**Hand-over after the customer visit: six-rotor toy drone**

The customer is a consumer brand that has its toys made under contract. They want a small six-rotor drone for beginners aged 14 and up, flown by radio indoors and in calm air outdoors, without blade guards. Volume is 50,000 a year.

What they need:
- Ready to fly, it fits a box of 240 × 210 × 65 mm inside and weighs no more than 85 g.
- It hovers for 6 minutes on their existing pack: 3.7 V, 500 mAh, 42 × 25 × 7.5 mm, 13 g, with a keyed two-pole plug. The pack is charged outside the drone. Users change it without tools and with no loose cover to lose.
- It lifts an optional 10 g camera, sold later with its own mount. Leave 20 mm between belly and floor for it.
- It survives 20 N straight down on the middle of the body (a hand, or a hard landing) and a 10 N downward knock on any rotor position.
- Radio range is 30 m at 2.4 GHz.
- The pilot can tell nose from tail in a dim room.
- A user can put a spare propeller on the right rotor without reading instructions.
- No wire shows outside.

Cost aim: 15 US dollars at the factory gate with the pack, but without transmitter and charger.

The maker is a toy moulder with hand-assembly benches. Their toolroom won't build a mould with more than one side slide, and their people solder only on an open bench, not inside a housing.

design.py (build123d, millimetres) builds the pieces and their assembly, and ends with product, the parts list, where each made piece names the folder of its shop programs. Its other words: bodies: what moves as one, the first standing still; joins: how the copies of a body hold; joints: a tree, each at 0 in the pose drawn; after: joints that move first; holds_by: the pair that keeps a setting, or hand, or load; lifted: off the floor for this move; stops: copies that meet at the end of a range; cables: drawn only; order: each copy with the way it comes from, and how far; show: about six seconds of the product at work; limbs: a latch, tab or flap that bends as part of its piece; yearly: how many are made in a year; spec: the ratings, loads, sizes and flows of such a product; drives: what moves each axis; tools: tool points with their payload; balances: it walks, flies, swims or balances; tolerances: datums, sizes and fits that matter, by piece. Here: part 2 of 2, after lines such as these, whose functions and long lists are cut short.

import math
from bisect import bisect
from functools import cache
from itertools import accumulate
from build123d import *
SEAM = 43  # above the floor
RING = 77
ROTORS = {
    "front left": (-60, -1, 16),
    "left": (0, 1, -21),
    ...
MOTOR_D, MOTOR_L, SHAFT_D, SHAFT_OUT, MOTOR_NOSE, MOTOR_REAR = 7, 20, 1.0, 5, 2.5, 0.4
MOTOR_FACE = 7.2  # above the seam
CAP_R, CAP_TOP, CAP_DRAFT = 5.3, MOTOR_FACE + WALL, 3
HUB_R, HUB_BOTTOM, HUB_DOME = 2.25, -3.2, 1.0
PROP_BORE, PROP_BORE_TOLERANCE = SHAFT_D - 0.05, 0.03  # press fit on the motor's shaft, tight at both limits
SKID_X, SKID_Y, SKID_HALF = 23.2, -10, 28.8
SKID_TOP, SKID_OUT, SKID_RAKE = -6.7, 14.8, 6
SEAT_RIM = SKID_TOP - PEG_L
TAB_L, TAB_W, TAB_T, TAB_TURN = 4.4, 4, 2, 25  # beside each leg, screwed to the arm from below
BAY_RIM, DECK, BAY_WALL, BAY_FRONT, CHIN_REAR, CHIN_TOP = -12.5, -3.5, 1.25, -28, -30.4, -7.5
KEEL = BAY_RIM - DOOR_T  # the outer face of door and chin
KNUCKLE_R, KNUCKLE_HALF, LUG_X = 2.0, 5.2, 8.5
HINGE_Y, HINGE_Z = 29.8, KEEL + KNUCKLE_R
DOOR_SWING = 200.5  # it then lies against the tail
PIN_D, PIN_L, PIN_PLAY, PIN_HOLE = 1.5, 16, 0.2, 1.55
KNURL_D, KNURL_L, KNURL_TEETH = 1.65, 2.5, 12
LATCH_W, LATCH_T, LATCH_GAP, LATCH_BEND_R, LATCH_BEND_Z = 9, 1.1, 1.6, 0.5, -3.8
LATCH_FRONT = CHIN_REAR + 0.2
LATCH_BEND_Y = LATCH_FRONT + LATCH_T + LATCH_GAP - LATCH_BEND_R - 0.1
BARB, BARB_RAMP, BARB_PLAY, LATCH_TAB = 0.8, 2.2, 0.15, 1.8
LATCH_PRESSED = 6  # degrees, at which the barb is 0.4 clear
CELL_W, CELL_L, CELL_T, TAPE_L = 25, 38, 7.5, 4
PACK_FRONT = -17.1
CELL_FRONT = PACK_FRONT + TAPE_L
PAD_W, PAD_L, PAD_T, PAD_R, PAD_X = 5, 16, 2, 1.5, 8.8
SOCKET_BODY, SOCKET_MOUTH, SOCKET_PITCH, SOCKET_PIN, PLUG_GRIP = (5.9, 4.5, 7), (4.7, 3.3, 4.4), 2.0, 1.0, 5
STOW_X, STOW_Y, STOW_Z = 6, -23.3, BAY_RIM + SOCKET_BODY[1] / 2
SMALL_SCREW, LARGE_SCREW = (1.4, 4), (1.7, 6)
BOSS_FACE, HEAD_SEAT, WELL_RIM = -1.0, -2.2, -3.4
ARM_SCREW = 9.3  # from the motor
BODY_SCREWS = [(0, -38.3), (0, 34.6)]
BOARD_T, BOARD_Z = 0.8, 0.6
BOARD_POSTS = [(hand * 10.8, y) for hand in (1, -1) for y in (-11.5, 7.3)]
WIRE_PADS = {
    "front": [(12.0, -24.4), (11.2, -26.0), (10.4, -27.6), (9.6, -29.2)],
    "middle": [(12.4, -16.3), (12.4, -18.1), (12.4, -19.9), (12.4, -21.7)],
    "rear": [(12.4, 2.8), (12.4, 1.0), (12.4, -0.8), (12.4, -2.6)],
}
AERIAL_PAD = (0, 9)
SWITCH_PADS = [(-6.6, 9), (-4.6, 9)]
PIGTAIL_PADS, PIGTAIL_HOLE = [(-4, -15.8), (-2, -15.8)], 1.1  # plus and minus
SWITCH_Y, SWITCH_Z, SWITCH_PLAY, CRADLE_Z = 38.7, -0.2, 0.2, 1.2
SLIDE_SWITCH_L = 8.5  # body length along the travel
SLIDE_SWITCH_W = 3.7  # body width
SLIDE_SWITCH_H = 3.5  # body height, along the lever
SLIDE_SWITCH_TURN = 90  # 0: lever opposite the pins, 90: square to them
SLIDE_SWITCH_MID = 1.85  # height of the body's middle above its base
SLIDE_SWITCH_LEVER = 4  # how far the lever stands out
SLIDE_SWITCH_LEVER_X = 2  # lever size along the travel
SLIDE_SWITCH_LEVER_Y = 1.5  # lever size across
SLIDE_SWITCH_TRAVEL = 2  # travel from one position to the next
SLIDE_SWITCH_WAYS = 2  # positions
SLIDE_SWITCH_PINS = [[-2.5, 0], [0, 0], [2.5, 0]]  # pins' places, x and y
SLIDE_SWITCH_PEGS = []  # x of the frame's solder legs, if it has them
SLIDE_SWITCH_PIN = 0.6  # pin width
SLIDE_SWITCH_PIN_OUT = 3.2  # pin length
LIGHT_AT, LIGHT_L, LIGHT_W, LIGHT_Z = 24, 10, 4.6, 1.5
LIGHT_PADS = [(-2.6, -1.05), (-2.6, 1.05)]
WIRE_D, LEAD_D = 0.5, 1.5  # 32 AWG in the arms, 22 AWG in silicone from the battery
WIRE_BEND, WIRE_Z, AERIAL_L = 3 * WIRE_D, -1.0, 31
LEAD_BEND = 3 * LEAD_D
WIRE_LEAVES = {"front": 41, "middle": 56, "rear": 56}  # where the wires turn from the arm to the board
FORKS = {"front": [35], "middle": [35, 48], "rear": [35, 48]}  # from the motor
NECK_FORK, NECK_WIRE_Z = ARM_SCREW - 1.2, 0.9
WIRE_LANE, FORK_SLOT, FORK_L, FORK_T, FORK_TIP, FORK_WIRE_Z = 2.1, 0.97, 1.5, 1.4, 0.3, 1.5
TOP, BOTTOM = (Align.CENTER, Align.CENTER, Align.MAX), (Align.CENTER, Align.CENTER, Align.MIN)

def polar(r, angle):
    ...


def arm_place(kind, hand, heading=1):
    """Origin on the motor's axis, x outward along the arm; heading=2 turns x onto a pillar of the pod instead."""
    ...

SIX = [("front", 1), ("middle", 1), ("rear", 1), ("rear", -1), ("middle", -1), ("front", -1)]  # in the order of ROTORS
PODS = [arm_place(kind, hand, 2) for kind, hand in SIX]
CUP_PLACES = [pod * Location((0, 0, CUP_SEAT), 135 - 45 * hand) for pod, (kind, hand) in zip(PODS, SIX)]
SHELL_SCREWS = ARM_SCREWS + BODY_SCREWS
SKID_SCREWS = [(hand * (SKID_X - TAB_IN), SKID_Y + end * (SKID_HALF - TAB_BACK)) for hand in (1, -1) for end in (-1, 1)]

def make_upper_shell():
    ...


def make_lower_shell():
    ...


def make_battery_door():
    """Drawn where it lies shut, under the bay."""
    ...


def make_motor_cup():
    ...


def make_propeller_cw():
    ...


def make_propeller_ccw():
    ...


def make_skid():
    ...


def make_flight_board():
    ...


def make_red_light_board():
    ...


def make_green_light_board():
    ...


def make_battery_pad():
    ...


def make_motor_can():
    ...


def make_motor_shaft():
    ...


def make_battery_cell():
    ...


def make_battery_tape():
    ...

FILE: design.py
def make_battery_socket():
    """The pigtail leaves it at z = 0; a slot in one wall keys the plug."""
    with BuildPart() as socket:
        Box(*SOCKET_BODY, align=BOTTOM)
        with Locations((0, 0, SOCKET_BODY[2])):
            Box(*SOCKET_MOUTH, align=TOP, mode=Mode.SUBTRACT)
            with Locations((0, -SOCKET_MOUTH[1] / 2, 0)):
                Box(1.2, 2, SOCKET_MOUTH[2], align=TOP, mode=Mode.SUBTRACT)
        with Locations(*[(k * SOCKET_PITCH / 2, 0, 0) for k in (-1, 1)]):
            Cylinder(SOCKET_PIN / 2, SOCKET_BODY[2] - 1, align=BOTTOM)
    return socket.part


def make_battery_plug():
    """Drawn from the socket's mouth at z = 0."""
    with BuildPart() as plug:
        Box(*SOCKET_MOUTH, align=TOP)
        with Locations((0, -SOCKET_MOUTH[1] / 2, 0)):
            Box(1, 1, SOCKET_MOUTH[2] - 0.5, align=TOP)
        Box(SOCKET_BODY[0], SOCKET_MOUTH[1] + 0.6, PLUG_GRIP, align=BOTTOM)
        with Locations((0, 0, PLUG_GRIP)):
            Box(*SOCKET_BODY[:2], 1, align=TOP)  # a ridge for the fingertips
        with Locations(*[(k * SOCKET_PITCH / 2, 0, -0.5) for k in (-1, 1)]):
            Cylinder(SOCKET_PIN / 2, SOCKET_MOUTH[2], align=TOP, mode=Mode.SUBTRACT)
    return plug.part


def make_slide_switch_body():
    run = SLIDE_SWITCH_TRAVEL * (SLIDE_SWITCH_WAYS - 1)
    with BuildPart() as body:
        with Locations(Location((0, 0, SLIDE_SWITCH_MID), (SLIDE_SWITCH_TURN, 0, 0))):
            Box(SLIDE_SWITCH_L - 0.4, SLIDE_SWITCH_W - 0.4, SLIDE_SWITCH_H)  # base
            with Locations((0, 0, 0.4)):
                Box(SLIDE_SWITCH_L, SLIDE_SWITCH_W, SLIDE_SWITCH_H - 0.8)  # steel frame folded round it
            with Locations((0, 0, SLIDE_SWITCH_H / 2)):
                Box(SLIDE_SWITCH_LEVER_X + run + 0.2, SLIDE_SWITCH_LEVER_Y + 0.2, 2, mode=Mode.SUBTRACT)
        with Locations(*[(x, y, 2 - SLIDE_SWITCH_PIN_OUT) for x, y in SLIDE_SWITCH_PINS]):
            Box(SLIDE_SWITCH_PIN, 0.4, 4)
        for x in SLIDE_SWITCH_PEGS:
            with Locations((x, 0, -1)):
                Box(0.3, 1.1, 4)
    return body.part


def make_slide_switch_lever():
    with BuildPart() as lever:  # drawn at the -x end of its travel
        with Locations(Location((-SLIDE_SWITCH_TRAVEL * (SLIDE_SWITCH_WAYS - 1) / 2, 0, SLIDE_SWITCH_MID), (SLIDE_SWITCH_TURN, 0, 0))):
            with Locations((0, 0, SLIDE_SWITCH_H / 2 - 0.95)):
                Box(SLIDE_SWITCH_LEVER_X, SLIDE_SWITCH_LEVER_Y, SLIDE_SWITCH_LEVER + 0.95, align=(Align.CENTER, Align.CENTER, Align.MIN))
    return lever.part


def make_screw(d, length):
    """Pan-head tapping screw with a cross recess."""
    head_r, head_h, point = 0.95 * d, 0.83 * d, 0.8 * d
    with BuildPart() as screw:
        with BuildSketch(Plane.XZ):
            Polygon((0, -length), (0.15, -length), (d / 2, point - length), (d / 2, 0), (head_r, 0), (head_r, 0.58 * head_h), (0.7 * head_r, head_h), (0, head_h), align=None)
        revolve(axis=Axis.Z)
        for turn in (0, 90):
            with Locations(Location((0, 0, head_h), turn)):
                Box(head_r, 0.22 * d, head_h / 2, align=TOP, mode=Mode.SUBTRACT)
    return screw.part


def make_hinge_pin():
    """A plain steel pin with a straight knurl rolled on its last end."""
    with BuildPart() as pin:
        Cylinder(PIN_D / 2, PIN_L - KNURL_L, align=BOTTOM)
        chamfer(pin.edges().sort_by(Axis.Z)[0], 0.2)
        with BuildSketch(Plane.XY.offset(PIN_L - KNURL_L)):
            Polygon(*[polar((KNURL_D if k % 2 else 2 * PIN_D - KNURL_D) / 2, 180 * k / KNURL_TEETH) for k in range(2 * KNURL_TEETH)], align=None)
        extrude(amount=KNURL_L)
    return pin.part


FRAME = Pos(0, 0, SEAM)
DOWN = Rot(180, 0, 0)
LIGHTS = [arm_place(kind, hand) * Pos(-LIGHT_AT, 0, LIGHT_Z) * DOWN for kind, hand in SIX]
STOWED = Location(Plane((STOW_X, STOW_Y, STOW_Z), x_dir=(0, 1, 0), z_dir=(-1, 0, 0)))


def run(points):
    """A cable's way through points of the shells' frame, each with its direction or None for the mean of its neighbours'."""
    through = []
    for k, (point, way) in enumerate(points):
        if way is None:
            way = (Vector(point) - Vector(points[k - 1][0])).normalized() + (Vector(points[k + 1][0]) - Vector(point)).normalized()
        through.append(["frame", [round(v, 2) for v in Vector(point) + Vector(0, 0, SEAM)], [round(v, 3) for v in Vector(way).normalized()]])
    return through


def to_board(last, pad):
    """The last bend of a wire, up into its hole in the flight board."""
    way = (Vector(*pad, WIRE_Z) - last).normalized()
    return [(Vector(*pad, WIRE_Z) - way * WIRE_BEND, way), (Vector(*pad, WIRE_Z + WIRE_BEND), Vector(0, 0, 1)), (Vector(*pad, BOARD_Z + BOARD_T), Vector(0, 0, 1))]


def mirrored(points, hand):
    flip = lambda v: v if v is None else Vector(hand * v.X, v.Y, v.Z)
    return [(flip(point), flip(way)) for point, way in points]


def through_forks(kind, lane, z, last_lane):
    """A wire's points from the first fork of a +x arm to where it leaves the arm."""
    limb = Plane(arm_place(kind, 1))
    return [*((limb.from_local_coords((-s - end * FORK_L / 2, lane, z)), -limb.x_dir) for s in FORKS[kind] for end in (-1, 1)),
            (limb.from_local_coords((-WIRE_LEAVES[kind], last_lane, WIRE_Z)), None)]


def motor_wire(kind, hand, pole):
    """From the brush cap under the can's rim, up a lobe of the cup, between boss and prong, under the light board and through the forks."""
    lobe, limb = Plane(arm_place(kind, 1, 2) * Rot(0, 0, 135)), Plane(arm_place(kind, 1))
    side, rear = (0.5 - pole) * WIRE_D, MOTOR_FACE - MOTOR_L + MOTOR_REAR
    up, lane, climb = Vector(0, 0, 1), WIRE_LANE - side, (MOTOR_D + WIRE_D) / 2 + 0.02
    points = [(lobe.from_local_coords((climb - 2 * WIRE_BEND, side, rear)), -up), (lobe.from_local_coords((climb - WIRE_BEND, side, rear - WIRE_BEND)), lobe.x_dir),
              (lobe.from_local_coords((climb, side, rear)), up), (lobe.from_local_coords((climb, side, NECK_WIRE_Z - WIRE_BEND)), up)]
    points.append((points[-1][0] + (up - limb.x_dir) * WIRE_BEND, -limb.x_dir))
    points += [(limb.from_local_coords((-s, lane, z)), -limb.x_dir) for s, z in ((NECK_FORK - FORK_L / 2, NECK_WIRE_Z), (ARM_SCREW, NECK_WIRE_Z), (LIGHT_AT - LIGHT_L / 2 - 1, 0.3), (LIGHT_AT + LIGHT_L / 2 + 1, 0.3))]
    points += through_forks(kind, lane, FORK_WIRE_Z, lane)
    return run(mirrored(points + to_board(points[-1][0], WIRE_PADS[kind][pole]), hand))


def light_wire(kind, hand, pole):
    """The light boards are turned into the arms, not mirrored, so their two holes change sides on the -x arms."""
    limb, down = Plane(arm_place(kind, 1)), Vector(0, 0, -1)
    x, across = LIGHT_PADS[pole][0] - LIGHT_AT, -hand * LIGHT_PADS[pole][1]
    lane, face = WIRE_LANE + math.copysign(WIRE_D / 2, across), LIGHT_Z - BOARD_T
    points = [(limb.from_local_coords((x, across, LIGHT_Z)), down), (limb.from_local_coords((x, across, face)), down),
              (limb.from_local_coords((x - WIRE_BEND, across, face - WIRE_BEND)), -limb.x_dir)]
    points += through_forks(kind, lane, FORK_WIRE_Z - WIRE_D, lane - 2 * WIRE_D)
    return run(mirrored(points + to_board(points[-1][0], WIRE_PADS[kind][2 + pole]), hand))


def battery_lead(pole):
    """From the taped end straight into the pocket, and round into the plug."""
    plug = Vector(STOW_X - SOCKET_BODY[2] - PLUG_GRIP, STOW_Y + (pole - 0.5) * SOCKET_PITCH, STOW_Z)
    tape = Vector(plug.X - LEAD_BEND, PACK_FRONT, DECK - CELL_T / 2 - pole * SOCKET_PITCH)
    way = Vector(0, plug.Y - tape.Y, plug.Z - tape.Z).normalized()
    return run([(tape, way), (Vector(tape.X, plug.Y, plug.Z) - way * LEAD_BEND, way), (plug, (1, 0, 0))])


def pigtail(pole):
    """From the socket, folded back over it, and aft between the deck's rib and the board, where its tinned end turns up into its hole."""
    (x, end), y, flat = PIGTAIL_PADS[pole], STOW_Y + (pole - 0.5) * SOCKET_PITCH, BOARD_Z - LEAD_D / 2
    fold = [((STOW_X, y, STOW_Z), (1, 0, 0)), ((STOW_X + LEAD_BEND, y, STOW_Z + LEAD_BEND), (0, 0, 1)), ((STOW_X, y, STOW_Z + 2 * LEAD_BEND), (-1, 0, 0))]
    return run([*fold, ((x + LEAD_BEND, y, flat - 0.7), (-1, 0, 0.2)), ((x, y + LEAD_BEND, flat), (0, 1, 0)), ((x, end, flat), (0, 1, 0))])


def switch_wire(pole):
    """From a pin of the switch, round the tail's screw, to its hole at the rear of the flight board."""
    x, lane = SLIDE_SWITCH_PINS[pole][0], SWITCH_PADS[pole][0]
    points = [(Vector(x, SWITCH_Y, SWITCH_Z - 2), Vector(-1, -0.7, 0)), (Vector(lane, BODY_SCREWS[1][1] - 2, WIRE_Z), Vector(0, -1, 0))]
    return run(points + to_board(points[-1][0], SWITCH_PADS[pole]))


def aerial():
    """A quarter wave at 2.4 GHz; its far end is free."""
    x, y = AERIAL_PAD
    return run([((x, y, BOARD_Z), (0, 0, 1)), ((x, y, 2), (0, 0, 1)), ((x, y + 2, 4), (0, 1, 0)), ((x + 3, y + 15, 4), None), ((x + 6, y + AERIAL_L - 4, 3.5), (0, 1, 0))])


if __name__ == "__main__":
    cup, can, shaft, skid = make_motor_cup(), make_motor_can(), make_motor_shaft(), make_skid()
    red_light, green_light, pad = make_red_light_board(), make_green_light_board(), make_battery_pad()
    cw, ccw = make_propeller_cw(), make_propeller_ccw()
    small_screw, large_screw = make_screw(*SMALL_SCREW), make_screw(*LARGE_SCREW)
    hubs = {name: FRAME * Location((*polar(RING, bearing), MOTOR_FACE + SHAFT_OUT), angle) for name, (bearing, hand, angle) in ROTORS.items()}
    assembly = Compound(children=[
        FRAME * make_upper_shell(),  # Upper shell-1
        FRAME * make_lower_shell(),  # Lower shell-1
        *[FRAME * place * cup for place in CUP_PLACES],  # Motor cup
        *[FRAME * pod * Pos(0, 0, MOTOR_FACE) * can for pod in PODS],  # Motor can
        *[FRAME * pod * Pos(0, 0, MOTOR_FACE) * shaft for pod in PODS],  # Motor shaft
        hubs["front left"] * cw,  # Orange propeller CW-1
        hubs["front right"] * ccw,  # Orange propeller CCW-1
        *[hubs[name] * cw for name in ("rear left", "right")],  # Black propeller CW
        *[hubs[name] * ccw for name in ("left", "rear right")],  # Black propeller CCW
        *[FRAME * Location((hand * SKID_X, SKID_Y, SKID_TOP), 90 - 90 * hand) * skid for hand in (1, -1)],  # Skid
        *[FRAME * Pos(*at, SEAT_RIM - TAB_T) * DOWN * large_screw for at in SKID_SCREWS],  # Skid screw
        *[FRAME * Pos(*at, HEAD_SEAT) * DOWN * small_screw for at in SHELL_SCREWS],  # Shell screw
        FRAME * Pos(0, 0, BOARD_Z) * make_flight_board(),  # Flight board-1
        *[FRAME * Pos(*at, BOARD_Z) * DOWN * small_screw for at in BOARD_POSTS],  # Board screw
        *[FRAME * place * red_light for place in (LIGHTS[0], LIGHTS[-1])],  # Red light board
        *[FRAME * place * green_light for place in LIGHTS[1:-1]],  # Green light board
        FRAME * Location((0, SWITCH_Y, SWITCH_Z), 180) * make_slide_switch_body(),  # Switch body-1
        FRAME * Location((0, SWITCH_Y, SWITCH_Z), 180) * make_slide_switch_lever(),  # Switch lever-1
        FRAME * STOWED * make_battery_socket(),  # Battery socket-1
        FRAME * STOWED * Pos(0, 0, SOCKET_BODY[2]) * make_battery_plug(),  # Battery plug-1
        FRAME * Pos(0, CELL_FRONT, DECK - CELL_T) * make_battery_cell(),  # Battery cell-1
        FRAME * Pos(0, CELL_FRONT, DECK - CELL_T) * make_battery_tape(),  # Battery tape-1
        *[FRAME * Location((hand * PAD_X, CELL_FRONT + CELL_L / 2, BAY_RIM), 90) * pad for hand in (1, -1)],  # Battery pad
        FRAME * make_battery_door(),  # Battery door-1
        FRAME * Location((LUG_X - PIN_L, HINGE_Y, HINGE_Z), (0, 90, 0)) * make_hinge_pin(),  # Hinge pin-1
    ])


def copies(name, count):
    return [f"{name}-{k + 1}" for k in range(count)]


PROPELLERS = ["Orange propeller CW-1", "Black propeller CCW-1", "Black propeller CW-1", "Black propeller CCW-2", "Black propeller CW-2", "Orange propeller CCW-1"]
CANS, SHAFTS, CUPS = copies("Motor can", 6), copies("Motor shaft", 6), copies("Motor cup", 6)
PADS = copies("Battery pad", 2)
LIGHT_BOARDS = copies("Red light board", 2) + copies("Green light board", 4)
MOTOR = "coreless motor 7 x 20, shaft 1, 3.7 V, 48000 rpm, with 32 AWG leads cut to the arm"
BATTERY = "lithium polymer pouch cell 752540, 3.7 V, 500 mAh, 25C, with protection board (trips at 15 A) and thermistor"
SWITCH = "slide switch SPDT, 8.5 x 3.7, 2 mm travel, lever 4, right angle"
WHITE, ORANGE, BLACK = "#f3f1f7 plastic", "#fb8450 plastic", "#3b3e45 plastic"
ABOVE, BELOW = [0, 0, 1], [0, 0, -1]

product = {
    "name": "Six-rotor toy drone",
    "yearly": 50000,
    "pieces": {
        "Upper shell": {"folder": "upper_shell", "material": "ABS", "finish": WHITE},
        "Lower shell": {"folder": "lower_shell", "material": "ABS", "finish": WHITE},
        "Battery door": {"folder": "battery_door", "material": "ABS", "finish": WHITE},
        "Motor cup": {"folder": "motor_cup", "material": "PP", "finish": WHITE},
        "Skid": {"folder": "skid", "material": "PP", "finish": WHITE},
        "Orange propeller CW": {"folder": "propeller_cw", "material": "PP", "finish": ORANGE},
        "Orange propeller CCW": {"folder": "propeller_ccw", "material": "PP", "finish": ORANGE},
        "Black propeller CW": {"folder": "propeller_cw", "material": "PP", "finish": BLACK},
        "Black propeller CCW": {"folder": "propeller_ccw", "material": "PP", "finish": BLACK},
        "Flight board": {"folder": "flight_board", "material": "FR4", "finish": "dark green plastic"},
        "Red light board": {"folder": "red_light_board", "material": "FR4", "finish": "green plastic"},
        "Green light board": {"folder": "green_light_board", "material": "FR4", "finish": "green plastic"},
        "Battery pad": {"folder": "battery_pad", "material": "foam", "finish": "black foam"},
        # Three motors are built to run clockwise and three anticlockwise; they look alike and share one name
        "Motor can": {"bought": MOTOR, "material": "steel, nickel plated", "finish": "nickel", "grams": 3.31},
        "Motor shaft": {"bought": MOTOR, "material": "stainless steel", "finish": "steel", "grams": 0.18},
        "Battery cell": {"bought": BATTERY, "material": "cell in aluminium foil", "finish": "aluminium", "grams": 12.5},
        "Battery tape": {"bought": BATTERY, "material": "polyimide tape over a board", "finish": "yellow", "grams": 0.8},
        "Battery plug": {"bought": "keyed battery plug, 2 poles at 2.0 mm, for 1 mm pins, 9 A, 15 A peak", "material": "PA6", "finish": "white plastic", "grams": 0.15},
        "Battery socket": {"bought": "keyed battery socket on a 22 AWG pigtail, 2 pins of 1 mm at 2.0 mm, 9 A, 15 A peak", "material": "PA6", "finish": "white plastic", "grams": 0.15},
        "Switch body": {"bought": SWITCH, "material": "zinc steel", "finish": "zinc steel", "grams": 0.24},
        "Switch lever": {"bought": SWITCH, "material": "pom", "finish": "black plastic", "grams": 0.04},
        "Shell screw": {"bought": "TAPPING 1.4x4"},
        "Board screw": {"bought": "TAPPING 1.4x4"},
        "Skid screw": {"bought": "TAPPING 1.7x6"},
        "Hinge pin": {"bought": "knurled hinge pin for plastics 1.5 x 16, straight knurl at one end", "material": "steel, nickel plated", "finish": "nickel", "grams": 0.22},
    },
    # Only its bore holds a propeller: the core pin is ground to suit, and the bore is gauged
    "tolerances": {f"{colour} propeller {hand}": {"features": [{"at": [0, 0, HUB_BOTTOM / 2], "d": PROP_BORE, "size": [-PROP_BORE_TOLERANCE, PROP_BORE_TOLERANCE]}]}
                   for colour in ("Orange", "Black") for hand in ("CW", "CCW")},
    "bodies": {
        "frame": ["Upper shell-1", "Lower shell-1"],
        **{f"{name} rotor": [shaft, propeller] for name, shaft, propeller in zip(ROTORS, SHAFTS, PROPELLERS)},
        "door": ["Battery door-1", *PADS],
        "switch lever": ["Switch lever-1"],
    },
    "joins": [
        *[[can, cup, "press"] for can, cup in zip(CANS, CUPS)],
        *[[can, "Upper shell-1", "press"] for can in CANS],
        *[[propeller, shaft, "press"] for propeller, shaft in zip(PROPELLERS, SHAFTS)],
        *[[board, "Upper shell-1", "glue"] for board in LIGHT_BOARDS],
        ["Switch body-1", "Upper shell-1", "glue"],
        ["Battery plug-1", "Battery socket-1", "press"],  # it is held by its sprung contacts, and unplugged by hand
        *[[pad, "Battery door-1", "glue"] for pad in PADS],
        ["Hinge pin-1", "Lower shell-1", "press"],
    ],
    "joints": [
        *[{"name": name, "type": "hinge", "on": "frame", "moves": f"{name} rotor", "at": [*polar(RING, bearing), SEAM + MOTOR_FACE], "axis": [0, 0, hand]}
          for name, (bearing, hand, angle) in ROTORS.items()],
        {"name": "door", "type": "hinge", "on": "frame", "moves": "door", "at": [0, HINGE_Y, SEAM + HINGE_Z], "axis": [1, 0, 0], "range": [0, DOOR_SWING],
         "after": {"latch": LATCH_PRESSED}, "holds_by": ["Battery door-1", "Lower shell-1"], "lifted": True},
        {"name": "switch", "type": "slide", "on": "frame", "moves": "switch lever", "at": [0, SWITCH_Y, SEAM + SWITCH_Z + SLIDE_SWITCH_MID], "axis": [-1, 0, 0],
         "range": [0, SLIDE_SWITCH_TRAVEL]},
    ],
    "limbs": [{"name": "latch", "of": "Battery door-1", "at": [0, LATCH_BEND_Y, SEAM + LATCH_BEND_Z + LATCH_BEND_R + LATCH_T / 2], "axis": [1, 0, 0], "range": [0, LATCH_PRESSED],
               "box": [[-LATCH_W / 2 - 0.3, LATCH_FRONT - BARB - 0.3, KEEL - LATCH_TAB - 0.3], [LATCH_W / 2 + 0.3, LATCH_BEND_Y, 0]]}],
    "stops": [
        {"joint": "door", "at": 0, "between": ["Battery door-1", "Lower shell-1"]},
        {"joint": "door", "at": DOOR_SWING, "between": ["Battery door-1", "Lower shell-1"]},
    ],
    # Direct drive. At 3.7 V the motor gives 0.7 mN m at 38,000 rpm; this propeller loads it down to 29,500 rpm and 1.1 mN m, for 23 gf.
    # Hover takes 0.56 mN m at 21,500 rpm, and 0.64 mN m with the payload.
    "drives": [{"joint": name, "by": [can, shaft], "rated": 0.0007, "peak": 0.002, "speed": 38000 * 6} for name, can, shaft in zip(ROTORS, CANS, SHAFTS)],
    "tools": [{"on": "Lower shell-1", "at": [0, 0, SEAM + BAY_RIM], "payload_kg": 0.01}],  # the optional camera hangs under the bay; its mount is left out
    "balances": True,  # it flies
    # Rails: VBAT, 3.7 V from the cell through plug, socket and pigtail to J1, about 4 A in hover and 9.2 A at full power (the cell gives 12.5 A);
    #        +3V0 from the regulator U4 behind the switch (two wires to J8), 40 mA, for controller U1, inertial sensor U2 (I2C) and radio U3 (SPI).
    # Motors M1 to M6, 1.5 A each: low-side MOSFETs Q1 to Q6 (5 A) with flyback diodes D1 to D6, two wires in each arm.
    #        Each has a 20 milliohm shunt, R15 to R20, on an analogue input of U1: 30 mV at full power, 54 mV when the rotor is blocked.
    # Arm lights, 15 mA each, and the two eye lights: MOSFET Q7, two more wires in each arm.
    # No brakes, encoders or stop button. With the switch off, pull-downs hold all gates low; the firmware, not supplied, must stop the motors
    # when the link has been silent, or a shunt has read a stall, for half a second.
    "cables": [
        *[{"d": WIRE_D, "finish": f"{colour} plastic", "through": motor_wire(kind, hand, pole)}
          for (kind, hand), (bearing, spin, angle) in zip(SIX, ROTORS.values()) for pole, colour in enumerate(("red", "blue") if spin < 0 else ("white", "black"))],
        *[{"d": WIRE_D, "finish": f"{colour} plastic", "through": light_wire(kind, hand, pole)} for kind, hand in SIX for pole, colour in enumerate(("yellow", "black"))],
        *[{"d": LEAD_D, "finish": f"{colour} rubber", "through": lead(pole)} for lead in (battery_lead, pigtail) for pole, colour in enumerate(("red", "black"))],
        *[{"d": WIRE_D, "finish": "orange plastic", "through": switch_wire(pole)} for pole in (0, 1)],
        {"d": WIRE_D, "finish": "grey plastic", "through": aerial()},
    ],
    "order": [
        {"put": ["Upper shell-1"]},
        # The upper shell lies on its back in a nest. Motors, lights, switch and pigtail are soldered to the loose board on the bench,
        # where both its sides are open; the joints are trimmed and tested before this harness is laid in, part by part
        {"put": ["Flight board-1"], "from": BELOW, "travel": 20},
        {"put": copies("Board screw", 4), "from": BELOW, "travel": 15},
        {"put": LIGHT_BOARDS, "from": BELOW, "travel": 10},
        {"put": ["Switch body-1", "Switch lever-1"], "from": BELOW, "travel": 10},
        *[step for name, cup, can, shaft in zip(ROTORS, CUPS, CANS, SHAFTS) for step in (
            {"group": f"{name} drive", "steps": [{"put": [cup]}, {"put": [can, shaft], "from": ABOVE, "travel": 25}]},
            {"put": [f"@{name} drive"], "from": BELOW, "travel": 20})],
        # The wires are pressed into their forks, and the pigtail stands up through the pocket as the lower shell comes on
        {"put": ["Lower shell-1"], "from": BELOW, "travel": 30},
        {"put": copies("Shell screw", 8), "from": BELOW, "travel": 20},
        {"put": copies("Skid", 2), "from": BELOW, "travel": 15},
        {"put": copies("Skid screw", 4), "from": BELOW, "travel": 10},
        {"put": ["Battery cell-1", "Battery tape-1"], "from": BELOW, "travel": 15},
        {"group": "connector", "steps": [{"put": ["Battery socket-1"]}, {"put": ["Battery plug-1"], "from": [-1, 0, 0], "travel": 10}]},
        {"put": ["@connector"], "from": BELOW, "travel": 15},
        {"group": "padded door", "steps": [{"put": ["Battery door-1"]}, {"put": PADS, "from": ABOVE, "travel": 10}]},
        {"put": ["@padded door"], "from": BELOW, "travel": 10},
        {"put": ["Hinge pin-1"], "from": [1, 0, 0], "travel": 20},
        {"put": PROPELLERS, "from": ABOVE, "travel": 10},
    ],
    "show": [
        {"light": True, "seconds": 0.5},
        {"move": {name: 720 for name in ROTORS}, "seconds": 1.5, "steady": True},
        {"move": {name: 2520 if "rear" in name else 2160 for name in ROTORS}, "seconds": 2, "steady": True},
        {"move": {name: 4680 if hand > 0 else 3960 for name, (bearing, hand, angle) in ROTORS.items()}, "seconds": 2, "steady": True},
    ],
    "spec": {"grams": 65, "volts": 3.7, "watts": 15, "run_hours": 0.1, "loads": [
        *[{"on": propeller, "newtons": 0.25, "way": ABOVE} for propeller in PROPELLERS[:3]],  # full thrust
        {"on": "Upper shell-1", "newtons": 20, "way": BELOW, "at": [0, SKID_Y, SEAM + 15]},  # a hand, or a hard landing
        {"on": "Upper shell-1", "newtons": 10, "way": BELOW, "at": [RING, 0, SEAM + CAP_TOP]},  # a knock on a pod
    ]},
}
